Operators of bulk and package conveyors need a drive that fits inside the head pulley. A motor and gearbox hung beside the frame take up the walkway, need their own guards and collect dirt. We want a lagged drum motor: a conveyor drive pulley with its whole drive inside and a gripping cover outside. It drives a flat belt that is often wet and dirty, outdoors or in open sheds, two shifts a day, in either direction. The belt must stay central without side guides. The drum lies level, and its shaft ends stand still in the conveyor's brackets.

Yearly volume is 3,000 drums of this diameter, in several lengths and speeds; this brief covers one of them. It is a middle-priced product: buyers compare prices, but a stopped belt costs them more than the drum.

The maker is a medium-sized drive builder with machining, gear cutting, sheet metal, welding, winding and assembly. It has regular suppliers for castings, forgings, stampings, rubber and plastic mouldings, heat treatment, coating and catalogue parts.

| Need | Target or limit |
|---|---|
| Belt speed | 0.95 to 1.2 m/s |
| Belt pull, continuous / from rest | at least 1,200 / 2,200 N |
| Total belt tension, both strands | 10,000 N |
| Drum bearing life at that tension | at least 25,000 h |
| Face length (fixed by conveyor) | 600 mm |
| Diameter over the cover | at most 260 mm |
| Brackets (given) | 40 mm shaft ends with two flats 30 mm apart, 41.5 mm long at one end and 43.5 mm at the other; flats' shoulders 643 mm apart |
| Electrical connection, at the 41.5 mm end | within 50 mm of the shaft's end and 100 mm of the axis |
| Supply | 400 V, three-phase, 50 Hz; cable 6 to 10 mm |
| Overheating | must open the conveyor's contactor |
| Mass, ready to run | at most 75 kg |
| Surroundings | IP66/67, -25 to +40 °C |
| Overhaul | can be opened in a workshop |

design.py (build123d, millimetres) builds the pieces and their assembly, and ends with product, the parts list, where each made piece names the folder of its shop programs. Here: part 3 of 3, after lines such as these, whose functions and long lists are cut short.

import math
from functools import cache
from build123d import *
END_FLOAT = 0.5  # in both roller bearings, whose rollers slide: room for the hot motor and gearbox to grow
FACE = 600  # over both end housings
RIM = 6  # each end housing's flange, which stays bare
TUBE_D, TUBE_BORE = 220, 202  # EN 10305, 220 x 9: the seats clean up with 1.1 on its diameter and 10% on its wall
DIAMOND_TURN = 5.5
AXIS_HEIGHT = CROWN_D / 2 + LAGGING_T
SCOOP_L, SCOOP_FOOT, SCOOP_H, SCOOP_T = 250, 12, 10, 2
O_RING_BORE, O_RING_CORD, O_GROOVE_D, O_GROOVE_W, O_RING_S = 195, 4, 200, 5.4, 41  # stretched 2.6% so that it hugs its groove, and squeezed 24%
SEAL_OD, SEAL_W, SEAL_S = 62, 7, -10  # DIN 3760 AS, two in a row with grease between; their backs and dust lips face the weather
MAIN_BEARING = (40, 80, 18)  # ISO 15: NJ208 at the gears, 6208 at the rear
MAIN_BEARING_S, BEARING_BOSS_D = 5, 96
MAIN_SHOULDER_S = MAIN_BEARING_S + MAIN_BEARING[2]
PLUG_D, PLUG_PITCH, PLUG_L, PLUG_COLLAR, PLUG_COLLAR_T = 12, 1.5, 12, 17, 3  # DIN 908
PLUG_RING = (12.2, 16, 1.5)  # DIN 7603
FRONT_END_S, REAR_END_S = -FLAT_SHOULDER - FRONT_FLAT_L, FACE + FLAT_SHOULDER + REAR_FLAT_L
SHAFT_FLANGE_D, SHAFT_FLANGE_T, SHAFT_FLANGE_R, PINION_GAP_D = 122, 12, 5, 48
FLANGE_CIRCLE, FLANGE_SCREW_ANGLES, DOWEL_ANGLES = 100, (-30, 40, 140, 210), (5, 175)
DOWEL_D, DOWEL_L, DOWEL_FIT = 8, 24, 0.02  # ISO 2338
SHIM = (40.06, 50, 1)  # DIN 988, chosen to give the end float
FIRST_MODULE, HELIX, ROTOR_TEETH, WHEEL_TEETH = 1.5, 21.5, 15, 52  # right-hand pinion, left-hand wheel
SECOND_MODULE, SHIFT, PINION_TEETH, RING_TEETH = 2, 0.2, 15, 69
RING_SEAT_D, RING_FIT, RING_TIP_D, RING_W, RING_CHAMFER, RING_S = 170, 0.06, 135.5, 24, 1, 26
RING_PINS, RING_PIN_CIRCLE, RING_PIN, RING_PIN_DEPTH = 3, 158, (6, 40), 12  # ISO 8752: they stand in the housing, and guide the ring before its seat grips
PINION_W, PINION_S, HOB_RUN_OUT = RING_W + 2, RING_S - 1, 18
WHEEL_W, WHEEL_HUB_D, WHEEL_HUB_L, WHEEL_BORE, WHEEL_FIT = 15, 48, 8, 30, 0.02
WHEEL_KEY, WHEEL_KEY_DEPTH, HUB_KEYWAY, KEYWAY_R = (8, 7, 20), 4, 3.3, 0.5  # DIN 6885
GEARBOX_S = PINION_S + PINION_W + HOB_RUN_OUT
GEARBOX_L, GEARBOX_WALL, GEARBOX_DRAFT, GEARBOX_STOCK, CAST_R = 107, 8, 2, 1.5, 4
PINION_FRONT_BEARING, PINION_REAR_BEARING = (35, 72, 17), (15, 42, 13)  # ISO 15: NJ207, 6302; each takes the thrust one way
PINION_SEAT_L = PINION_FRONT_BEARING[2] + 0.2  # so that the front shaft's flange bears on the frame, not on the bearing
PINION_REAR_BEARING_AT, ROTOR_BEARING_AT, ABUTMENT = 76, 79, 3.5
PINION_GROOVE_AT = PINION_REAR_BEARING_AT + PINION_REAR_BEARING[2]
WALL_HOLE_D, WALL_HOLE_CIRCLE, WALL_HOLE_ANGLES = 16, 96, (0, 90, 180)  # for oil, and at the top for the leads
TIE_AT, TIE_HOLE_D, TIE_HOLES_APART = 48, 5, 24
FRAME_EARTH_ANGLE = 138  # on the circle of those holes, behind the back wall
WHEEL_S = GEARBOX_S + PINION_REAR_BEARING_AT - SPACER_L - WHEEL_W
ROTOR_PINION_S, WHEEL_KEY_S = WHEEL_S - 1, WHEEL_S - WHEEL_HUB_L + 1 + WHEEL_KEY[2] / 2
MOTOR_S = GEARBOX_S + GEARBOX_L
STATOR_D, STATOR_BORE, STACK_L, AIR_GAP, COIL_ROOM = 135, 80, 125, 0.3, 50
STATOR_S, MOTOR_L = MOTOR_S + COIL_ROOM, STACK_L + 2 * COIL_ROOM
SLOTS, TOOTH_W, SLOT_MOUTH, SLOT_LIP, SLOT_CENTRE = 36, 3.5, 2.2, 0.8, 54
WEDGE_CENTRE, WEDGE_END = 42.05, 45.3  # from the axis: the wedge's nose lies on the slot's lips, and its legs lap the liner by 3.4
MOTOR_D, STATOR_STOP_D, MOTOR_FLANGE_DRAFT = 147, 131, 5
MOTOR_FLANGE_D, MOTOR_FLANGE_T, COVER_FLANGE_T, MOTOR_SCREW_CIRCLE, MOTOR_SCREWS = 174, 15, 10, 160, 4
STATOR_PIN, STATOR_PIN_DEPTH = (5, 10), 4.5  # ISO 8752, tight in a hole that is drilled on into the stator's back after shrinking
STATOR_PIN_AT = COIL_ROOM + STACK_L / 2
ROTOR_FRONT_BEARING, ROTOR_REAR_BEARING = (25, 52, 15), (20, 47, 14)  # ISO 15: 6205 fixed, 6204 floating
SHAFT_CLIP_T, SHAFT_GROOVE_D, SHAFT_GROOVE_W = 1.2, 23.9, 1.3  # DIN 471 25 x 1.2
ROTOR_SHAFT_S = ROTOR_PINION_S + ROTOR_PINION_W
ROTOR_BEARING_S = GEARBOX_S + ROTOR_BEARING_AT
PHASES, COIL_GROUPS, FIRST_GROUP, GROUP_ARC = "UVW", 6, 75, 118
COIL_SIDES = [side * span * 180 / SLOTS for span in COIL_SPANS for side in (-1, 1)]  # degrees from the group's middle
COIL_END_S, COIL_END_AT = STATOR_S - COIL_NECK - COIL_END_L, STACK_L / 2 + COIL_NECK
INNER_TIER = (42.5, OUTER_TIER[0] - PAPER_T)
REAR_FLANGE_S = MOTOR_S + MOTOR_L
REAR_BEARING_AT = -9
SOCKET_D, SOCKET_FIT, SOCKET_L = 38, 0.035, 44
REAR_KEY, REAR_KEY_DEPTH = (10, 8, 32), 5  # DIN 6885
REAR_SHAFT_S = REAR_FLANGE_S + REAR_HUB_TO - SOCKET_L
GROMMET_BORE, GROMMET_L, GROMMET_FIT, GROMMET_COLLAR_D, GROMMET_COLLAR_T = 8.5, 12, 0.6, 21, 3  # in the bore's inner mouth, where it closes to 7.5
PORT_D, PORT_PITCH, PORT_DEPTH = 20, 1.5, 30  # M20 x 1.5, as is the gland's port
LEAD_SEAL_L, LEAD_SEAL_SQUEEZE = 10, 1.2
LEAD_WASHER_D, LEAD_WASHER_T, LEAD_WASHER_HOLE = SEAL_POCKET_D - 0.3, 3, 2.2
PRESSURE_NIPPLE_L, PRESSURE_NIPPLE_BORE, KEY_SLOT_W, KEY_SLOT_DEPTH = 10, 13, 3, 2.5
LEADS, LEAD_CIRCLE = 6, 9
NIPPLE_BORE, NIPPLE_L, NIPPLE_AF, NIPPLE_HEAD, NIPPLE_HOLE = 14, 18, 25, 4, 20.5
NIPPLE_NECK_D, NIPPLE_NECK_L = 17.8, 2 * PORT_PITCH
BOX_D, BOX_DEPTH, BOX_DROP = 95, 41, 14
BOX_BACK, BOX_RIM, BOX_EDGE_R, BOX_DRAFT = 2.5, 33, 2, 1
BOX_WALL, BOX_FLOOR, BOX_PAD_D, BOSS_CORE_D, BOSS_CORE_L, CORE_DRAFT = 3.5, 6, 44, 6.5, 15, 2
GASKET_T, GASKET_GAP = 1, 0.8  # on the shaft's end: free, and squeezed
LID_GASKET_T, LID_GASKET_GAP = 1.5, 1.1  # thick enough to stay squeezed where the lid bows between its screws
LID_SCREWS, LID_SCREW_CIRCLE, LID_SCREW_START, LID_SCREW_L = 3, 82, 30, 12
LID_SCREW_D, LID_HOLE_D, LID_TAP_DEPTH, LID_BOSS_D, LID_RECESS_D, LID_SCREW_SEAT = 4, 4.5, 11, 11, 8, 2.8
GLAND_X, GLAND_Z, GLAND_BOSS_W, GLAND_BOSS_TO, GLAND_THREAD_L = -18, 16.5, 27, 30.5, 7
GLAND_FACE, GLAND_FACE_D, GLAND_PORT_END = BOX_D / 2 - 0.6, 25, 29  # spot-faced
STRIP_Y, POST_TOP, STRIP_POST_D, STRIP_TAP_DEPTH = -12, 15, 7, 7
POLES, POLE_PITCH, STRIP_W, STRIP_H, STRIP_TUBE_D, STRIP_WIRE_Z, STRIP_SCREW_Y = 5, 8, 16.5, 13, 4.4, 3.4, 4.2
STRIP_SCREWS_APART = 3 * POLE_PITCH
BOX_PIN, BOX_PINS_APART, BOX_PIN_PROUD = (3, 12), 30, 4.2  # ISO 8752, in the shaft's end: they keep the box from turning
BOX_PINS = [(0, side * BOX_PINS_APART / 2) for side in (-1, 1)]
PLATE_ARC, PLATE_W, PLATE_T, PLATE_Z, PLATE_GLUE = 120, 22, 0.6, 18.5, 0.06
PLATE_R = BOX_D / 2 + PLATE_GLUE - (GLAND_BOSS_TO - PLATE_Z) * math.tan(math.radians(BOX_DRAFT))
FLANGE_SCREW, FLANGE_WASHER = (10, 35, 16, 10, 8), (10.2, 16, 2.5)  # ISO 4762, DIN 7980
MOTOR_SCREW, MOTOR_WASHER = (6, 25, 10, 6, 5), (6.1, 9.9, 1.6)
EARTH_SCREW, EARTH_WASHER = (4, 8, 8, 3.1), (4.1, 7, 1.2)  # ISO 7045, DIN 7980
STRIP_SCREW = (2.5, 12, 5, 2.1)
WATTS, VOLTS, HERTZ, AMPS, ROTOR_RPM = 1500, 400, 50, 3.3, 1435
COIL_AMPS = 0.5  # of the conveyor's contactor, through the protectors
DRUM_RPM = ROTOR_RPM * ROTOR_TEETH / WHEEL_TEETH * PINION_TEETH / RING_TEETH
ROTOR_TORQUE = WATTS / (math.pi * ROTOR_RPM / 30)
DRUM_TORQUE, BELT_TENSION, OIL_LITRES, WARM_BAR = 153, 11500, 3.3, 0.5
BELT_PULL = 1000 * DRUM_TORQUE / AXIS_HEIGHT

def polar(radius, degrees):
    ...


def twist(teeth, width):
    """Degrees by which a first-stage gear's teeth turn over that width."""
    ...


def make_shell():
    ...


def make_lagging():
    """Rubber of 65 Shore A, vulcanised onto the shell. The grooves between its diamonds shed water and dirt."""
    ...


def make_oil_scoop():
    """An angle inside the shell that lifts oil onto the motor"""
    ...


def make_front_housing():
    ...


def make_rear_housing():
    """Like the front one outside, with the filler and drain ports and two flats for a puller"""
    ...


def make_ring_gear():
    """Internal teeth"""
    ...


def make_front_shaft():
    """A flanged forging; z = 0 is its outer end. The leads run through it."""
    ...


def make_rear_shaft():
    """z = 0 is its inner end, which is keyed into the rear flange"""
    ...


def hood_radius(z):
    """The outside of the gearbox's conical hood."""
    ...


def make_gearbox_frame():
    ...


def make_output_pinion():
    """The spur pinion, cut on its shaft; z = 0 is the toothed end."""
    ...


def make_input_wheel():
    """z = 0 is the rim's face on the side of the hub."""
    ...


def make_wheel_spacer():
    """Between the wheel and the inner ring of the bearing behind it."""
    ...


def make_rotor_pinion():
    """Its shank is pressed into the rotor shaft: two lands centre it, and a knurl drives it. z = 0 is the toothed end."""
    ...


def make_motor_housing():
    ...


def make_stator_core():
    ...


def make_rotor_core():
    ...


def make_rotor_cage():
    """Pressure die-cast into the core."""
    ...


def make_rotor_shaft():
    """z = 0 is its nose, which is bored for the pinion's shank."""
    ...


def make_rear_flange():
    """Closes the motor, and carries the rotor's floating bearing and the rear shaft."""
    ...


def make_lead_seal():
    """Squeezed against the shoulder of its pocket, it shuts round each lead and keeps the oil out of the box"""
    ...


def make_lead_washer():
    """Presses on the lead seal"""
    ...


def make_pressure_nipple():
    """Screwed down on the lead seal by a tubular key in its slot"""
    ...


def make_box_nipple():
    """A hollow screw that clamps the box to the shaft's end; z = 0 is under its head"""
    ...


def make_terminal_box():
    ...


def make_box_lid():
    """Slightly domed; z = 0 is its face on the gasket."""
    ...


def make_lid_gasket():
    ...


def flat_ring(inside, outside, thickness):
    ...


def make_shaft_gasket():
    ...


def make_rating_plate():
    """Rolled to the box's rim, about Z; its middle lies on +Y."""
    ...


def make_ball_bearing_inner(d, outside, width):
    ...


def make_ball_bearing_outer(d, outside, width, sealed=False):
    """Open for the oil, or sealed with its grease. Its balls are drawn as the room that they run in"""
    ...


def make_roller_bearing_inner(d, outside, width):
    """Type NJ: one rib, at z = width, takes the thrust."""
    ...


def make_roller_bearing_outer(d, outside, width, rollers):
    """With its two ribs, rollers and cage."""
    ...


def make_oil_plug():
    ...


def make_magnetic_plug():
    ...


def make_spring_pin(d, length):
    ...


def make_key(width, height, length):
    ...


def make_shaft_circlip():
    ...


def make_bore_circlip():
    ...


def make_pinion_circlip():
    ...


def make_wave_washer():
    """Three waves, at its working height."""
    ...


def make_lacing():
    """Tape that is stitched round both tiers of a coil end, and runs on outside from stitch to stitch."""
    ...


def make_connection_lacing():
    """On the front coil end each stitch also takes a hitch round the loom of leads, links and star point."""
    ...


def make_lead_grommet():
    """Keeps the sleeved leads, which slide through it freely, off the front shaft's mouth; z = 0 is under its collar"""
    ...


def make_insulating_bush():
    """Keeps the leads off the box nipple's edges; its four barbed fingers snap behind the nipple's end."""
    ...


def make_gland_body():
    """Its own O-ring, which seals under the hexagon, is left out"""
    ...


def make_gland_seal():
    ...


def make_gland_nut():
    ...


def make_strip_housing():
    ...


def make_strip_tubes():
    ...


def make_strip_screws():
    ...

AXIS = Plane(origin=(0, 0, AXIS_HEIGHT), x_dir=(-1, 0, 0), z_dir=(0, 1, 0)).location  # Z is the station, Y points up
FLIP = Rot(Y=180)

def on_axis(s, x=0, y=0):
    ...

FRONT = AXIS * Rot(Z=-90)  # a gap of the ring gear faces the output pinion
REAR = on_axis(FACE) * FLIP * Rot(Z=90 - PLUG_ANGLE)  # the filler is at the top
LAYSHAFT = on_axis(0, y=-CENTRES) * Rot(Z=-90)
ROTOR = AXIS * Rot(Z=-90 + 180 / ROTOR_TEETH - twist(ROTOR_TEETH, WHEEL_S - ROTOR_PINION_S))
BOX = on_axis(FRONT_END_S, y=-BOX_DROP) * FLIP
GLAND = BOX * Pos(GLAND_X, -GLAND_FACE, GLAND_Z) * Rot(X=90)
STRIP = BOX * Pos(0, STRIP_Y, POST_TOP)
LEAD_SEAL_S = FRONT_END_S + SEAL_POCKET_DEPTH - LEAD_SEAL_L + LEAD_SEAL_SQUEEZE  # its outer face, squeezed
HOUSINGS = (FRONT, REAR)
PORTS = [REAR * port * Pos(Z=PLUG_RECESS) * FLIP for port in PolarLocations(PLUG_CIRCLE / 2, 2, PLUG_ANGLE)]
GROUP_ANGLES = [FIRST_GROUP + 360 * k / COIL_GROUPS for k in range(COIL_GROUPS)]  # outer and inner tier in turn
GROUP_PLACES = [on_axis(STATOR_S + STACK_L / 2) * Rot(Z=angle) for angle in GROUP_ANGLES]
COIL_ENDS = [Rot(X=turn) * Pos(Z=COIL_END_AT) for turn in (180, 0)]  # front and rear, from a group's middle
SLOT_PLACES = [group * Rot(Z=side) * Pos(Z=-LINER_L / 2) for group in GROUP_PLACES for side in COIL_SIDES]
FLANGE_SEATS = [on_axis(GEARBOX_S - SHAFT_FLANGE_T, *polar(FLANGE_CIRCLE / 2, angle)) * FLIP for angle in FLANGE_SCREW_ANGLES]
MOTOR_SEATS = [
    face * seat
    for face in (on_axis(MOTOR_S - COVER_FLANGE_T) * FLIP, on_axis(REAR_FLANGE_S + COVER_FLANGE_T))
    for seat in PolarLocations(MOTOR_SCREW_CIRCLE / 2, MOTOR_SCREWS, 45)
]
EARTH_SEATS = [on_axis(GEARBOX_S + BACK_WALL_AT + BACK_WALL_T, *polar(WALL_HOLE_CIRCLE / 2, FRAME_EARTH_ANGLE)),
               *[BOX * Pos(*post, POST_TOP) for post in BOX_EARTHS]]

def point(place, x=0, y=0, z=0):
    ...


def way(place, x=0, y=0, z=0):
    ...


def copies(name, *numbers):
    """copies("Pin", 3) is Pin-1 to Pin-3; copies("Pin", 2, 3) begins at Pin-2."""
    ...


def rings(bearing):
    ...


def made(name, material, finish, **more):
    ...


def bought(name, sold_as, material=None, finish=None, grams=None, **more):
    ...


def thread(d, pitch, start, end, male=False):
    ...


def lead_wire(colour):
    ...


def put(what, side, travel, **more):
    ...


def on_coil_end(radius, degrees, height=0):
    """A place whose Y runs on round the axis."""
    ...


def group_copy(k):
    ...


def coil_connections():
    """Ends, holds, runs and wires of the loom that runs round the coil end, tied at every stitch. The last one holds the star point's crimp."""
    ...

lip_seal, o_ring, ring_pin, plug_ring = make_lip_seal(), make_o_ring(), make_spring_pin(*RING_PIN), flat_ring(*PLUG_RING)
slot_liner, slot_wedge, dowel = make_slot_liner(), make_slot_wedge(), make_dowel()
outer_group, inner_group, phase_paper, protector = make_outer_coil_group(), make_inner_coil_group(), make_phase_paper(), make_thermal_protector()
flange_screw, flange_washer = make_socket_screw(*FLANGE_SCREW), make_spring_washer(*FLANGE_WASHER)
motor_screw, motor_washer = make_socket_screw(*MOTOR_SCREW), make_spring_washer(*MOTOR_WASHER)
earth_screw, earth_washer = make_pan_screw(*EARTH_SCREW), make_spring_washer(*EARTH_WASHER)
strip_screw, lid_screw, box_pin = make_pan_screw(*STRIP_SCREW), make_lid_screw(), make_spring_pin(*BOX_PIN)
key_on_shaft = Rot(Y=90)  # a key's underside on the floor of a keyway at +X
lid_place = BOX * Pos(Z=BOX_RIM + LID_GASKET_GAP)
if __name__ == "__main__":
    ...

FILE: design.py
    assembly = Compound(children=[
        on_axis(FRONT_END_S) * make_front_shaft(),  # Front shaft-1
        on_axis(REAR_SHAFT_S) * make_rear_shaft(),  # Rear shaft-1
        on_axis(RIM) * make_shell(),  # Shell-1
        on_axis(RIM) * Rot(Z=DIAMOND_TURN) * make_lagging(),  # Lagging-1
        on_axis(FACE / 2, y=math.sqrt(TUBE_BORE**2 - SCOOP_FOOT**2) / 2) * Rot(Z=180) * make_oil_scoop(),  # Oil scoop-1
        FRONT * make_front_housing(),  # Front housing-1
        REAR * make_rear_housing(),  # Rear housing-1
        FRONT * Pos(Z=RING_S) * make_ring_gear(),  # Ring gear-1
        *[FRONT * pin * Pos(Z=RING_S - RING_PIN_DEPTH + RING_PIN[1]) * ring_pin for pin in PolarLocations(RING_PIN_CIRCLE / 2, RING_PINS)],  # Ring gear pin
        *[housing * Pos(Z=O_RING_S) * o_ring for housing in HOUSINGS],  # O-ring
        *[housing * Pos(Z=s) * lip_seal for housing in HOUSINGS for s in (SEAL_S, SEAL_S + SEAL_W)],  # Lip seal
        FRONT * Pos(Z=MAIN_BEARING_S + END_FLOAT) * make_roller_bearing_inner(*MAIN_BEARING),  # Front main bearing inner ring-1
        FRONT * Pos(Z=MAIN_BEARING_S) * make_roller_bearing_outer(*MAIN_BEARING, 15),  # Front main bearing outer ring-1
        REAR * Pos(Z=MAIN_BEARING_S) * make_ball_bearing_inner(*MAIN_BEARING),  # Rear main bearing inner ring-1
        REAR * Pos(Z=MAIN_BEARING_S) * make_ball_bearing_outer(*MAIN_BEARING, sealed=True),  # Rear main bearing outer ring-1
        REAR * Pos(Z=MAIN_SHOULDER_S) * flat_ring(*SHIM),  # Shim ring-1
        *[port * plug_ring for port in PORTS],  # Plug sealing ring
        PORTS[0] * Pos(Z=PLUG_RING[2]) * make_oil_plug(),  # Filler plug-1
        PORTS[1] * Pos(Z=PLUG_RING[2]) * make_magnetic_plug(),  # Magnetic drain plug-1
        on_axis(GEARBOX_S) * make_gearbox_frame(),  # Gearbox frame-1
        *[on_axis(GEARBOX_S - SHAFT_FLANGE_T, *polar(FLANGE_CIRCLE / 2, angle)) * dowel for angle in DOWEL_ANGLES],  # Dowel
        *[seat * flange_washer for seat in FLANGE_SEATS],  # Flange spring washer
        *[seat * Pos(Z=FLANGE_WASHER[2]) * flange_screw for seat in FLANGE_SEATS],  # Flange screw
        LAYSHAFT * Pos(Z=PINION_S) * make_output_pinion(),  # Output pinion-1
        LAYSHAFT * Pos(Z=WHEEL_S) * make_input_wheel(),  # Input wheel-1
        LAYSHAFT * Pos(WHEEL_BORE / 2 - WHEEL_KEY_DEPTH, 0, WHEEL_KEY_S) * key_on_shaft * make_key(*WHEEL_KEY),  # Wheel key-1
        LAYSHAFT * Pos(Z=WHEEL_S + WHEEL_W) * make_wheel_spacer(),  # Wheel spacer-1
        LAYSHAFT * Pos(Z=GEARBOX_S + END_FLOAT) * make_roller_bearing_inner(*PINION_FRONT_BEARING),  # Pinion front bearing inner ring-1
        LAYSHAFT * Pos(Z=GEARBOX_S + PINION_SEAT_L - PINION_FRONT_BEARING[2]) * make_roller_bearing_outer(*PINION_FRONT_BEARING, 12),  # Pinion front bearing outer ring-1
        LAYSHAFT * Pos(Z=GEARBOX_S + PINION_REAR_BEARING_AT) * make_ball_bearing_inner(*PINION_REAR_BEARING),  # Pinion rear bearing inner ring-1
        LAYSHAFT * Pos(Z=GEARBOX_S + PINION_REAR_BEARING_AT) * make_ball_bearing_outer(*PINION_REAR_BEARING),  # Pinion rear bearing outer ring-1
        LAYSHAFT * Pos(Z=GEARBOX_S + PINION_GROOVE_AT) * make_pinion_circlip(),  # Pinion circlip-1
        on_axis(MOTOR_S) * make_motor_housing(),  # Motor housing-1
        on_axis(STATOR_S) * make_stator_core(),  # Stator core-1
        *[group * outer_group for group in GROUP_PLACES[0::2]],  # Outer coil group
        *[group * inner_group for group in GROUP_PLACES[1::2]],  # Inner coil group
        *[group * end * phase_paper for end in COIL_ENDS for group in GROUP_PLACES[1::2]],  # Phase paper
        GROUP_PLACES[0] * COIL_ENDS[0] * make_connection_lacing(),  # Connection lacing-1
        GROUP_PLACES[0] * COIL_ENDS[1] * make_lacing(),  # Lacing-1
        *[slot * Pos(SLOT_CENTRE) * slot_liner for slot in SLOT_PLACES],  # Slot liner
        *[slot * Pos(WEDGE_CENTRE) * slot_wedge for slot in SLOT_PLACES],  # Slot wedge
        *[on_coil_end(sum(INNER_TIER) / 2, angle) * protector for angle in GROUP_ANGLES[1::2]],  # Thermal protector
        on_axis(MOTOR_S + STATOR_PIN_AT, y=-MOTOR_D / 2) * Rot(X=90) * make_spring_pin(*STATOR_PIN),  # Stator pin-1
        *[seat * motor_washer for seat in MOTOR_SEATS],  # Motor spring washer
        *[seat * Pos(Z=MOTOR_WASHER[2]) * motor_screw for seat in MOTOR_SEATS],  # Motor screw
        ROTOR * Pos(Z=ROTOR_SHAFT_S) * make_rotor_shaft(),  # Rotor shaft-1
        ROTOR * Pos(Z=STATOR_S) * make_rotor_core(),  # Rotor core-1
        ROTOR * Pos(Z=STATOR_S) * make_rotor_cage(),  # Rotor cage-1
        ROTOR * Pos(Z=ROTOR_PINION_S) * make_rotor_pinion(),  # Rotor pinion-1
        ROTOR * Pos(Z=ROTOR_BEARING_S) * make_ball_bearing_inner(*ROTOR_FRONT_BEARING),  # Rotor front bearing inner ring-1
        ROTOR * Pos(Z=ROTOR_BEARING_S) * make_ball_bearing_outer(*ROTOR_FRONT_BEARING),  # Rotor front bearing outer ring-1
        ROTOR * Pos(Z=ROTOR_BEARING_S - SHAFT_CLIP_T) * make_shaft_circlip(),  # Shaft circlip-1
        on_axis(ROTOR_BEARING_S + ROTOR_FRONT_BEARING[2]) * Rot(Z=180) * make_bore_circlip(),  # Bore circlip-1
        ROTOR * Pos(Z=REAR_FLANGE_S + REAR_BEARING_AT) * make_ball_bearing_inner(*ROTOR_REAR_BEARING),  # Rotor rear bearing inner ring-1
        ROTOR * Pos(Z=REAR_FLANGE_S + REAR_BEARING_AT) * make_ball_bearing_outer(*ROTOR_REAR_BEARING, sealed=True),  # Rotor rear bearing outer ring-1
        on_axis(REAR_FLANGE_S + REAR_BEARING_AT + ROTOR_REAR_BEARING[2]) * Rot(Z=180) * make_wave_washer(),  # Wave spring washer-1
        on_axis(REAR_FLANGE_S) * make_rear_flange(),  # Rear flange-1
        on_axis(REAR_SHAFT_S + SOCKET_L / 2, SOCKET_D / 2 - REAR_KEY_DEPTH) * key_on_shaft * make_key(*REAR_KEY),  # Rear shaft key-1
        on_axis(GEARBOX_S) * make_lead_grommet(),  # Lead grommet-1
        on_axis(LEAD_SEAL_S - LEAD_SEAL_SQUEEZE / 2) * make_lead_seal(),  # Lead seal-1
        on_axis(LEAD_SEAL_S - LEAD_WASHER_T) * make_lead_washer(),  # Lead washer-1
        on_axis(LEAD_SEAL_S - LEAD_WASHER_T - PRESSURE_NIPPLE_L) * make_pressure_nipple(),  # Pressure nipple-1
        *[BOX * Pos(x, BOX_DROP + y, BOX_PIN_PROUD) * box_pin for x, y in BOX_PINS],  # Box pin
        BOX * Pos(0, BOX_DROP, (GASKET_GAP - GASKET_T) / 2) * make_shaft_gasket(),  # Shaft gasket-1
        BOX * make_terminal_box(),  # Terminal box-1
        BOX * Pos(0, BOX_DROP, BOX_FLOOR) * make_box_nipple(),  # Box nipple-1
        BOX * Pos(0, BOX_DROP, BOX_FLOOR + NIPPLE_HEAD) * make_insulating_bush(),  # Insulating bush-1
        STRIP * make_strip_housing(),  # Terminal strip housing-1
        STRIP * make_strip_tubes(),  # Terminal strip tubes-1
        STRIP * make_strip_screws(),  # Terminal strip screws-1
        *[STRIP * Pos(side * STRIP_SCREWS_APART / 2, 0, STRIP_WIRE_Z + 3) * strip_screw for side in (-1, 1)],  # Strip fixing screw
        *[seat * earth_washer for seat in EARTH_SEATS],  # Earth spring washer
        *[seat * Pos(Z=EARTH_WASHER[2]) * earth_screw for seat in EARTH_SEATS],  # Earth screw
        GLAND * make_gland_body(),  # Cable gland body-1
        GLAND * make_gland_seal(),  # Cable gland seal-1
        GLAND * make_gland_nut(),  # Cable gland dome nut-1
        BOX * Pos(Z=BOX_RIM + (LID_GASKET_GAP - LID_GASKET_T) / 2) * make_lid_gasket(),  # Lid gasket-1
        lid_place * make_box_lid(),  # Box lid-1
        *[lid_place * seat * Pos(Z=LID_SCREW_SEAT) * Rot(Z=75) * lid_screw for seat in PolarLocations(LID_SCREW_CIRCLE / 2, LID_SCREWS, LID_SCREW_START, rotate=False)],  # Lid screw
        BOX * Pos(0, PLATE_R, PLATE_Z) * Rot(X=-BOX_DRAFT) * Pos(0, -PLATE_R) * make_rating_plate(),  # Rating plate-1
    ])

    YELLOW = "#fdf69c paint"  # powder coat
    GLAND_NAME = "brass cable gland M20 x 1.5, cable 6 to 10.5 mm, IP68"
    STRIP_NAME = "terminal strip, 5 poles, 2.5 mm2, 450 V, 24 A"
    TAPE_NAME = "braided polyester lacing tape 1.2 x 0.4, class F"
    bearings = [  # place, name, and the grams of the inner and the outer ring
        ("Front main", "cylindrical roller bearing NJ208, 40 x 80 x 18, 62 kN", 105, 275),
        ("Rear main", "deep groove ball bearing 6208 2RS C3, 40 x 80 x 18, 32.5 kN", 115, 265),  # above the oil and far from its splash, so greased for life
        ("Pinion front", "cylindrical roller bearing NJ207 C3, 35 x 72 x 17, 56 kN", 85, 220),
        ("Pinion rear", "deep groove ball bearing 6302 C3, 15 x 42 x 13, 11.9 kN", 22, 60),
        ("Rotor front", "deep groove ball bearing 6205 C3, 25 x 52 x 15, 14.8 kN", 40, 90),
        ("Rotor rear", "deep groove ball bearing 6204 2RS C3, 20 x 47 x 14, 13.5 kN", 30, 78),  # above the oil, so greased for life
    ]
    AHEAD, BEHIND, ABOVE, BELOW, ALONG = [0, -1, 0], [0, 1, 0], [0, 0, 1], [0, 0, -1], [0, 1, 0]
    plug_thread = [thread(PLUG_D, PLUG_PITCH, (0, 0, 0), (0, 0, -PLUG_L), male=True)]

    # Each lead: net, where it starts, colour, amps, its hole in the lead seal (degrees, seen from the box) and its length from there.
    # The first five take the strip's poles in turn.
    leads = [("U", "group 1 in.1", "brown", AMPS, 180, 72), ("V", "group 2 in.1", "black", AMPS, 240, 70), ("W", "group 3 in.1", "grey", AMPS, 300, 65),
             ("T1", "protector 1 in.1", "white", COIL_AMPS, 0, 70), ("T2", "protector 3 out.1", "white", COIL_AMPS, 60, 80),
             ("PE", "frame.1", "green-yellow", 0, 120, 90)]
    groups, papers = [group_copy(k) for k in range(COIL_GROUPS)], copies("Phase paper", COIL_GROUPS)
    protectors, lacings = copies("Thermal protector", len(PHASES)), ["Connection lacing-1", "Lacing-1"]
    coil_ends, stitches, coil_runs, coil_wires = coil_connections()
    lead_seal_place = on_axis(LEAD_SEAL_S + (LEAD_SEAL_L - LEAD_SEAL_SQUEEZE) / 2) * FLIP

    product = {
        "name": "Lagged drum motor 216 x 600",
        "yearly": 3000,  # of this diameter, in all lengths and speeds
        "part_of": "belt conveyor",
        "stands": False,
        "mounted": ["Front shaft-1", "Rear shaft-1"],
        "pieces": {
            **made("Shell", "mild steel S235", "steel"),
            **made("Lagging", "rubber NR", "black rubber"),
            **made("Oil scoop", "mild steel S235", "steel"),
            **made("Front housing", "cast iron", YELLOW),
            **made("Rear housing", "cast iron", YELLOW),
            **made("Ring gear", "alloy steel 42CrMo4", "steel"),
            **made("Front shaft", "structural steel S355", "bright steel", threads=[thread(PORT_D, PORT_PITCH, (0, 0, 0), (0, 0, PORT_DEPTH))]),
            **made("Rear shaft", "structural steel S355", "bright steel"),
            **made("Gearbox frame", "aluminium A356", "aluminium"),
            **made("Output pinion", "nitriding steel 31CrMoV9", "steel"),
            **made("Input wheel", "nitriding steel 31CrMoV9", "steel"),
            **made("Wheel spacer", "free-cutting steel 11SMnPb30", "steel"),
            **made("Rotor pinion", "nitriding steel 31CrMoV9", "steel"),
            **made("Motor housing", "aluminium A356", "aluminium"),
            **made("Stator core", "electrical steel M400-50A", "steel"),
            **made("Outer coil group", "copper winding", "copper"),
            **made("Inner coil group", "copper winding", "copper"),
            **made("Phase paper", "aramid paper", "white plastic"),
            **made("Slot liner", "polyester film", "white plastic"),
            **made("Slot wedge", "polyester film", "white plastic", flexible=True),
            **made("Rotor shaft", "steel C45", "steel"),
            **made("Rotor core", "electrical steel M400-50A", "steel"),
            **made("Rotor cage", "aluminium Al99.7", "aluminium"),
            **made("Rear flange", "cast iron", "cast iron"),
            **made("Lead seal", "rubber NBR", "black rubber"),
            **made("Lead washer", "G10 laminate", "#c9c79a plastic"),
            **made("Pressure nipple", "brass C360", "brass", threads=[thread(PORT_D, PORT_PITCH, (0, 0, 0), (0, 0, PRESSURE_NIPPLE_L), male=True)]),
            **made("Box nipple", "brass C360", "brass", threads=[thread(PORT_D, PORT_PITCH, (0, 0, -NIPPLE_NECK_L), (0, 0, -NIPPLE_L), male=True)]),
            **made("Terminal box", "aluminium A380", YELLOW,
                   threads=[thread(PORT_D, PORT_PITCH, (GLAND_X, -GLAND_FACE, GLAND_Z), (GLAND_X, GLAND_THREAD_L + PORT_PITCH - GLAND_FACE, GLAND_Z))]),
            **made("Box lid", "aluminium A380", YELLOW),
            **made("Shaft gasket", "rubber NBR", "black rubber"),
            **made("Lid gasket", "rubber NBR", "black rubber"),
            **made("Rating plate", "aluminium 1050-H14", "aluminium"),
            **{name: piece for place, sold_as, *weights in bearings for ring, grams in zip(("inner", "outer"), weights)
               for name, piece in bought(f"{place} bearing {ring} ring", sold_as, "bearing steel 100Cr6", "ground steel", grams).items()},
            **bought("Lip seal", "rotary shaft seal 40 x 62 x 7, type AS, nbr, stainless garter", "rubber NBR", "black rubber", 27),
            **bought("O-ring", f"ORING {O_RING_BORE}x{O_RING_CORD}"),
            **bought("Shim ring", "shim ring 40 x 50 x 1, steel, DIN 988", "steel", "steel", 5.5),
            **bought("Plug sealing ring", "flat sealing ring DIN 7603 12 x 16 x 1.5, copper, for M12", "copper", "copper", 1.1),
            **bought("Filler plug", "screw plug DIN908 M12x1.5, steel, hexagon socket 6", "mild steel S235", "zinc steel", 13.4, threads=plug_thread),
            **bought("Magnetic drain plug", "magnetic screw plug DIN908 M12x1.5, steel", "mild steel S235", "zinc steel", 15, threads=plug_thread),
            **bought("Ring gear pin", "slotted spring pin ISO 8752 6 x 40, heavy duty, 26.04 kN", "spring steel", "oiled spring steel", 5.3),
            **bought("Stator pin", "slotted spring pin ISO 8752 5 x 10, heavy duty, 17.54 kN", "spring steel", "oiled spring steel", 0.9),
            **bought("Box pin", "slotted spring pin ISO 8752 3 x 12, heavy duty, 6.32 kN", "spring steel", "oiled spring steel", 0.4),
            **bought("Dowel", f"ISO2338 {DOWEL_D}x{DOWEL_L}"),
            **bought("Wheel key", "parallel key DIN6885 A 8 x 7 x 20, steel C45", "steel C45", "bright steel", 8),
            **bought("Rear shaft key", "parallel key DIN6885 A 10 x 8 x 32, steel C45", "steel C45", "bright steel", 19),
            **bought("Shaft circlip", "shaft circlip DIN 471 25 x 1.2, groove 23.9 x 1.3", "spring steel", "blackened spring steel", 1.9, flexible=True),
            **bought("Bore circlip", "bore circlip DIN 472 52 x 2, groove 55 x 2.15", "spring steel", "blackened spring steel", 8.8, flexible=True),
            **bought("Pinion circlip", "bore circlip DIN 472 42 x 1.75, groove 44.5 x 1.85", "spring steel", "blackened spring steel", 5.4, flexible=True),
            **bought("Wave spring washer", "wave spring washer for bearing 6204, 46.6 x 39.2 x 0.6, 90 N", "spring steel", "bright steel", 2.3, flexible=True),
            **bought("Flange screw", "ISO4762 M{}x{}".format(*FLANGE_SCREW)),
            **bought("Motor screw", "ISO4762 M{}x{}".format(*MOTOR_SCREW)),
            **bought("Earth screw", "ISO7045 M{}x{}".format(*EARTH_SCREW)),
            **bought("Strip fixing screw", "ISO7045 M{}x{}".format(*STRIP_SCREW)),
            **bought("Lid screw", f"slotted cheese head screw ISO 1207 M4 x {LID_SCREW_L}, A2", "stainless steel 304", "stainless steel", 1.7,
                     threads=[thread(4, 0.7, (0, 0, 0), (0, 0, -LID_SCREW_L), male=True)]),
            **bought("Flange spring washer", "spring lock washer M10, DIN 7980, square section, 10.2 x 16 x 2.5", "zinc steel", "zinc steel", 2.1),
            **bought("Motor spring washer", "spring lock washer M6, DIN 7980, square section, 6.1 x 9.9 x 1.6", "zinc steel", "zinc steel", 0.5),
            **bought("Earth spring washer", "spring lock washer M4, DIN 7980, square section, 4.1 x 7 x 1.2", "zinc steel", "zinc steel", 0.2),
            **bought("Lacing", TAPE_NAME, "fabric", "white plastic", 1, flexible=True),
            **bought("Connection lacing", TAPE_NAME, "fabric", "white plastic", 1, flexible=True),
            **bought("Thermal protector", "bimetal winding thermostat, opens at 130 C, 250 V 2.5 A, with leads", "steel", "white plastic", 2),
            **bought("Lead grommet", "flanged sleeve grommet for a 12.5 mm hole, 8.5 x 15, nbr", "rubber NBR", "black rubber", 2.1),
            **bought("Insulating bush", "flanged insulating snap bush, 14 x 12.4 x 25", "pa6", "white plastic", 1),
            **bought("Terminal strip housing", STRIP_NAME, "pa6", "white plastic", 4.4),
            **bought("Terminal strip tubes", STRIP_NAME, "brass", "brass", 4.8),
            **bought("Terminal strip screws", STRIP_NAME, "zinc steel", "zinc steel", 1.9),
            **bought("Cable gland body", GLAND_NAME, "brass", "nickel-plated", 26, threads=[thread(PORT_D, PORT_PITCH, (0, 0, 0), (0, 0, -GLAND_THREAD_L), male=True)]),
            **bought("Cable gland seal", GLAND_NAME, "rubber NBR", "black rubber", 1.2),
            **bought("Cable gland dome nut", GLAND_NAME, "brass", "nickel-plated", 16),
        },
        "bodies": {
            "core": ["Front shaft-1", "Gearbox frame-1", "Motor housing-1", "Rear flange-1", "Rear shaft-1"],
            "drum": ["Shell-1", "Lagging-1", "Oil scoop-1", "Front housing-1", "Rear housing-1", "Ring gear-1", *copies("Ring gear pin", RING_PINS),
                     *copies("O-ring", 2), *copies("Lip seal", 4), *copies("Plug sealing ring", 2), "Filler plug-1", "Magnetic drain plug-1",
                     "Front main bearing outer ring-1", "Rear main bearing outer ring-1"],
            "pinion shaft": ["Output pinion-1", "Input wheel-1", "Wheel key-1", "Wheel spacer-1", "Pinion front bearing inner ring-1", "Pinion rear bearing inner ring-1"],
            "rotor": ["Rotor shaft-1", "Rotor core-1", "Rotor cage-1", "Rotor pinion-1", "Shaft circlip-1",
                      "Rotor front bearing inner ring-1", "Rotor rear bearing inner ring-1"],
        },
        "joins": [
            ["Oil scoop-1", "Shell-1", "weld"],  # stitch welds along its foot
            ["Lagging-1", "Shell-1", "overmould"],  # vulcanised on
            ["Rotor cage-1", "Rotor core-1", "overmould"],  # cast through its slots
            *[[f"{inner}-1", f"{outer}-1", "press"] for inner, outer in (
                ("Front housing", "Shell"), ("Rear housing", "Shell"), ("Ring gear", "Front housing"),
                ("Front main bearing outer ring", "Front housing"), ("Rear main bearing outer ring", "Rear housing"),
                ("Output pinion", "Input wheel"), ("Output pinion", "Pinion front bearing inner ring"), ("Output pinion", "Pinion rear bearing inner ring"),
                ("Pinion front bearing outer ring", "Gearbox frame"), ("Rotor shaft", "Rotor core"), ("Rotor pinion", "Rotor shaft"),
                ("Rotor shaft", "Rotor front bearing inner ring"), ("Rotor shaft", "Rotor rear bearing inner ring"),
                ("Stator core", "Motor housing"), ("Stator pin", "Motor housing"), ("Stator pin", "Stator core"), ("Rear shaft", "Rear flange"),
                ("Lead grommet", "Front shaft"))],
            *[[housing, "Shell-1", "glue"] for housing in ("Front housing-1", "Rear housing-1")],  # anaerobic retaining compound for 150 C, on the O-ring's dry side
            ["Insulating bush-1", "Box nipple-1", "snap"],
            *[[pin, "Front shaft-1", "press"] for pin in copies("Box pin", 2)],
            *[[pin, piece, "press"] for pin in copies("Ring gear pin", RING_PINS) for piece in ("Front housing-1", "Ring gear-1")],
            *[[pin, "Gearbox frame-1", "press"] for pin in copies("Dowel", 2)],
            *[[seal, "Front housing-1", "press"] for seal in copies("Lip seal", 2)],
            *[[seal, "Rear housing-1", "press"] for seal in copies("Lip seal", 3, 4)],
            # the stator is impregnated with varnish as a whole
            *[[piece, "Stator core-1", "glue"] for piece in copies("Slot liner", SLOTS)],
            *[[f"{piece}-{k + 1}", groups[k // len(COIL_SIDES)], "glue"] for piece in ("Slot liner", "Slot wedge") for k in range(SLOTS)],
            *[[paper, group, "glue"] for paper, group in zip(papers, 2 * groups[1::2])],
            *[[tape, group, "glue"] for tape in lacings for group in groups],
            *[[piece, group, "glue"] for piece, group in zip(protectors, groups[1::2])],
            ["Rating plate-1", "Terminal box-1", "glue"],
        ],
        "joints": [
            {"name": "drum", "type": "hinge", "on": "core", "moves": "drum", "at": point(AXIS, z=FACE / 2), "axis": ALONG},
            {"name": "pinion shaft", "type": "hinge", "on": "core", "moves": "pinion shaft", "at": point(LAYSHAFT, z=WHEEL_S), "axis": ALONG},
            {"name": "rotor", "type": "hinge", "on": "core", "moves": "rotor", "at": point(AXIS, z=STATOR_S + STACK_L / 2), "axis": ALONG},
        ],
        "couples": [
            {"follows": "pinion shaft", "drive": "drum", "ratio": RING_TEETH / PINION_TEETH, "between": ["Output pinion-1", "Ring gear-1"]},
            {"follows": "rotor", "drive": "pinion shaft", "ratio": -WHEEL_TEETH / ROTOR_TEETH, "between": ["Rotor pinion-1", "Input wheel-1"]},
        ],
        "drives": [{"joint": "drum", "by": ["Stator core-1", "Rotor core-1"], "rated": DRUM_TORQUE, "peak": 2 * DRUM_TORQUE, "speed": round(6 * DRUM_RPM), "brake": False}],
        "tools": [{"on": "Lagging-1", "at": point(AXIS, AXIS_HEIGHT, 0, FACE / 2), "payload_kg": int(BELT_PULL / 9.81)}],
        "carries": [{"on": ["Lagging-1"], "newtons": BELT_TENSION, "way": [1, 0, 0]}],  # both strands of the belt together
        "fills": [{"in": "Shell-1", "of": "mineral oil", "litres": OIL_LITRES}],  # ISO VG 150, to just under the rotor
        # Supply: 400 V, three phases, 50 Hz, 3.3 A, from the conveyor's isolator, motor breaker and contactor, by its cable through the gland.
        # Motor: poles 1 to 3 of the strip, leads U, V, W; each goes through a coil group, a link and the opposite group to the star point.
        # Protectors: poles 4 and 5, leads T1, T2; all three in series with that contactor's coil (230 V, 0.5 A).
        # Earth: the supply's core takes the free screw in the box; lead PE runs from the other one to the gearbox frame.
        # Its ring lugs lie under the spring washers, which are drawn down on their seats without them
        "harnesses": [{
            "name": "Motor leads",
            "after": protectors[-1],  # so that leads, links and star point are laced in and impregnated with the winding
            "ends": {
                **coil_ends,
                "frame": {"on": "Earth screw-1", "by": "ring M4", "at": point(EARTH_SEATS[0]),
                          "out": way(AXIS, *polar(1, FRAME_EARTH_ANGLE + 100)), "row": BEHIND, "after": "Earth screw-1"},
                "PE": {"on": "Earth screw-2", "by": "ring M4", "at": point(EARTH_SEATS[1]), "out": ABOVE, "row": AHEAD, "after": "Earth screw-2", "fitted_in_place": True},
                **{net: {"on": "Terminal strip tubes-1", "by": "ferrule", "at": point(STRIP, (k - POLES // 2) * POLE_PITCH, STRIP_W / 2 - 2, STRIP_WIRE_Z),
                         "out": ABOVE, "after": "Earth screw-2", "fitted_in_place": True} for k, (net, *_) in enumerate(leads[:POLES])},
            },
            "holds": {
                **stitches,
                "fork": {"at": point(AXIS, 0, WALL_HOLE_CIRCLE / 2, COIL_END_S - 22), "along": AHEAD},
                "tie": {"tie": "Gearbox frame-1", "at": point(AXIS, 0, hood_radius(TIE_AT) - GEARBOX_WALL - 3, GEARBOX_S + TIE_AT), "along": AHEAD, "after": "@stator"},
                "fan": {"at": point(AXIS, z=LEAD_SEAL_S + 35), "along": AHEAD},
                **{f"seal {net}": {"by": "Lead seal-1", "at": point(lead_seal_place, *polar(LEAD_CIRCLE / 2, angle)), "along": AHEAD, "after": "Lead seal-1"}
                   for net, _, _, _, angle, _ in leads},
            },
            "runs": [
                *coil_runs, ["stitch 1", 40, "fork"], ["stitch 2", 24.5, "fork"], ["frame", 72, "fork"],
                {"via": ["fork", 60, "tie", 143, point(AXIS, 0, 25, GEARBOX_S + 24), point(AXIS, z=GEARBOX_S - GROMMET_L / 2), "fan"], "cover": "sleeve"},
                *[["fan", 32, f"seal {net}", length, point(BOX * Pos(Y=BOX_DROP), *polar(LEAD_CIRCLE / 2, angle), POST_TOP), net] for net, *_, angle, length in leads],
            ],
            "wires": [*coil_wires, *[[net, start, f"{net}.1", lead_wire(colour), amps] for net, start, colour, amps, *_ in leads]],
        }],
        "order": [
            {"put": ["Gearbox frame-1"]},
            put("Input wheel-1", BELOW, 100),  # onto the press's sleeve, which stands through the open rear seat
            {"group": "pinion shaft", "steps": [{"put": ["Output pinion-1"]}, put("Wheel key-1", BELOW, 20)]},
            put("@pinion shaft", AHEAD, 110),  # pilot and key are entered by hand, in sight through the empty front seat
            put(rings("Pinion front bearing"), AHEAD, 80),  # into the warmed frame by a sleeve on both rings, with the shaft's rear end on the anvil
            put("Wheel spacer-1", BEHIND, 50),
            put(rings("Pinion rear bearing"), BEHIND, 50),  # by its inner ring, with the pinion's end on the anvil; the outer ring slides
            put("Pinion circlip-1", BEHIND, 30),
            put("Earth spring washer-1", BEHIND, 40),
            put("Earth screw-1", BEHIND, 50),
            {"group": "rotor", "steps": [
                {"put": ["Rotor core-1"]},
                put("Rotor cage-1", AHEAD, 160),
                put("Rotor shaft-1", AHEAD, 200),  # by a sleeve on its collar, with some 45 kN; the rotor is then ground on the shaft's centres, and balanced
                put("Bore circlip-1", AHEAD, 50),
                put(rings("Rotor front bearing"), AHEAD, 40),
                put("Shaft circlip-1", AHEAD, 20),
                put("Rotor pinion-1", AHEAD, 50),
                put(rings("Rotor rear bearing"), BEHIND, 30)]},
            put("@rotor", BEHIND, 70, lead=360 / twist(ROTOR_TEETH, 1), at=point(AXIS)),  # turned into mesh along its helix
            {"group": "stator", "steps": [
                {"put": ["Stator core-1"]},
                put(copies("Slot liner", SLOTS), AHEAD, 120),
                {"put": groups[0::2], "in_place": "wound"},
                {"put": groups[1::2], "in_place": "wound"},
                put(copies("Slot wedge", SLOTS), AHEAD, 150),
                put(papers[:3], AHEAD, 25),
                put(papers[3:], BEHIND, 25),
                put(protectors, AHEAD, 20),
                {"put": lacings, "in_place": "tied"},
                put("Motor housing-1", BEHIND, 200),  # hot, onto the impregnated stator
                put("Stator pin-1", BELOW, 30)]},
            put("@stator", BEHIND, 220),
            put(copies("Motor spring washer", MOTOR_SCREWS), AHEAD, 40),
            put(copies("Motor screw", MOTOR_SCREWS), AHEAD, 40),
            put(copies("Dowel", 2), AHEAD, 30),
            {"group": "front shaft", "steps": [{"put": ["Front shaft-1"]}, put("Lead grommet-1", BEHIND, 20)]},
            put("@front shaft", AHEAD, 70),  # threaded in the open onto the leads that hang out of the front plate
            put(copies("Flange spring washer", 4), AHEAD, 50),
            put(copies("Flange screw", 4), AHEAD, 60),
            {"group": "rear shaft", "steps": [
                {"put": ["Rear shaft-1"]}, put("Rear shaft key-1", [-1, 0, 0], 20), put("Rear flange-1", AHEAD, 60), put("Wave spring washer-1", AHEAD, 30)]},
            put("@rear shaft", BEHIND, 40),
            put(copies("Motor spring washer", MOTOR_SCREWS + 1, 2 * MOTOR_SCREWS), BEHIND, 40),
            put(copies("Motor screw", MOTOR_SCREWS + 1, 2 * MOTOR_SCREWS), BEHIND, 40),
            put("Lead seal-1", AHEAD, 60),
            put("Lead washer-1", AHEAD, 60),
            put("Pressure nipple-1", AHEAD, 50),  # with thread locker
            {"group": "front housing", "steps": [
                {"put": ["Front housing-1"]},
                put("Lip seal-1", BEHIND, 70),
                put("Lip seal-2", BEHIND, 70),
                put(rings("Front main bearing"), BEHIND, 60),
                put(copies("Ring gear pin", RING_PINS), BEHIND, 50),
                put("Ring gear-1", BEHIND, 40),
                put("O-ring-1", BEHIND, 30)]},
            put("@front housing", AHEAD, 130),  # the seals are packed with grease; two fillers make the flats round while the lips pass
            {"group": "shell", "steps": [
                {"put": ["Shell-1"]},
                put("Oil scoop-1", BEHIND, 450),
                {"put": ["Lagging-1"], "in_place": "poured"}]},
            put("@shell", BEHIND, 680),  # at each end, seat and spigot are degreased and the groove is filled with compound before they are pressed together
            put("Shim ring-1", BEHIND, 100),
            {"group": "rear housing", "steps": [
                {"put": ["Rear housing-1"]},
                put("Lip seal-3", AHEAD, 70),
                put("Lip seal-4", AHEAD, 70),
                put(rings("Rear main bearing"), AHEAD, 60),
                put("O-ring-2", AHEAD, 30)]},
            put("@rear housing", BEHIND, 130),  # like the front one; its rim on the shell is the only stop, as the bearing slides and has its end float
            put(copies("Plug sealing ring", 2), BEHIND, 20),
            put(["Magnetic drain plug-1", "Filler plug-1"], BEHIND, 40),  # the oil goes in before the second
            put(copies("Box pin", 2), AHEAD, 20),
            put("Shaft gasket-1", AHEAD, 20),
            put("Terminal box-1", AHEAD, 30),
            put("Box nipple-1", AHEAD, 60),  # with thread locker
            put("Insulating bush-1", AHEAD, 60),
            put(["Terminal strip housing-1", "Terminal strip tubes-1", "Terminal strip screws-1"], AHEAD, 30),
            put(copies("Strip fixing screw", 2), AHEAD, 40),
            put(copies("Earth spring washer", 2, 3), AHEAD, 30),
            put(copies("Earth screw", 2, 3), AHEAD, 40),
            put(["Cable gland body-1", "Cable gland seal-1", "Cable gland dome nut-1"], BELOW, 20),
            put("Lid gasket-1", AHEAD, 20),
            put("Box lid-1", AHEAD, 20),
            put(copies("Lid screw", LID_SCREWS), AHEAD, 25),
            put("Rating plate-1", ABOVE, 20),
        ],
        "show": [{"move": {"drum": 720}, "seconds": 6, "steady": True}],
        "spec": {
            "grams": 67000,
            "size": [2 * AXIS_HEIGHT, REAR_END_S - FRONT_END_S + BOX_DEPTH, 2 * AXIS_HEIGHT],
            "volts": VOLTS, "watts": WATTS, "ip": 67,
            "mates": [
                ["Terminal box-1", "M20x1.5"],
                ["Rear shaft-1", "shaft seat 6208"], ["Rear housing-1", "housing seat 6208"],
                ["Rotor shaft-1", "shaft seat 6205"], ["Gearbox frame-1", "housing seat 6205"],
                ["Rotor shaft-1", "shaft seat 6204"], ["Rear flange-1", "housing seat 6204"],
                ["Output pinion-1", "keyed shaft 30"], ["Input wheel-1", "keyed hub 30"], ["Rear shaft-1", "keyed shaft 38"], ["Rear flange-1", "keyed hub 38"],
            ],
            "work": [{"drive": "rotor", "by": "motor", "out": "drum", "travel": round(360 * DRUM_RPM / ROTOR_RPM, 1), "newtons": 1000 * DRUM_TORQUE,
                      "rated": round(1000 * ROTOR_TORQUE)}],
            "loads": [{"on": "Shell-1", "newtons": BELT_TENSION, "way": [1, 0, 0]}, {"joint": "drum", "newton_metres": DRUM_TORQUE}, {"in": "Shell-1", "bar": WARM_BAR}],
        },
    }
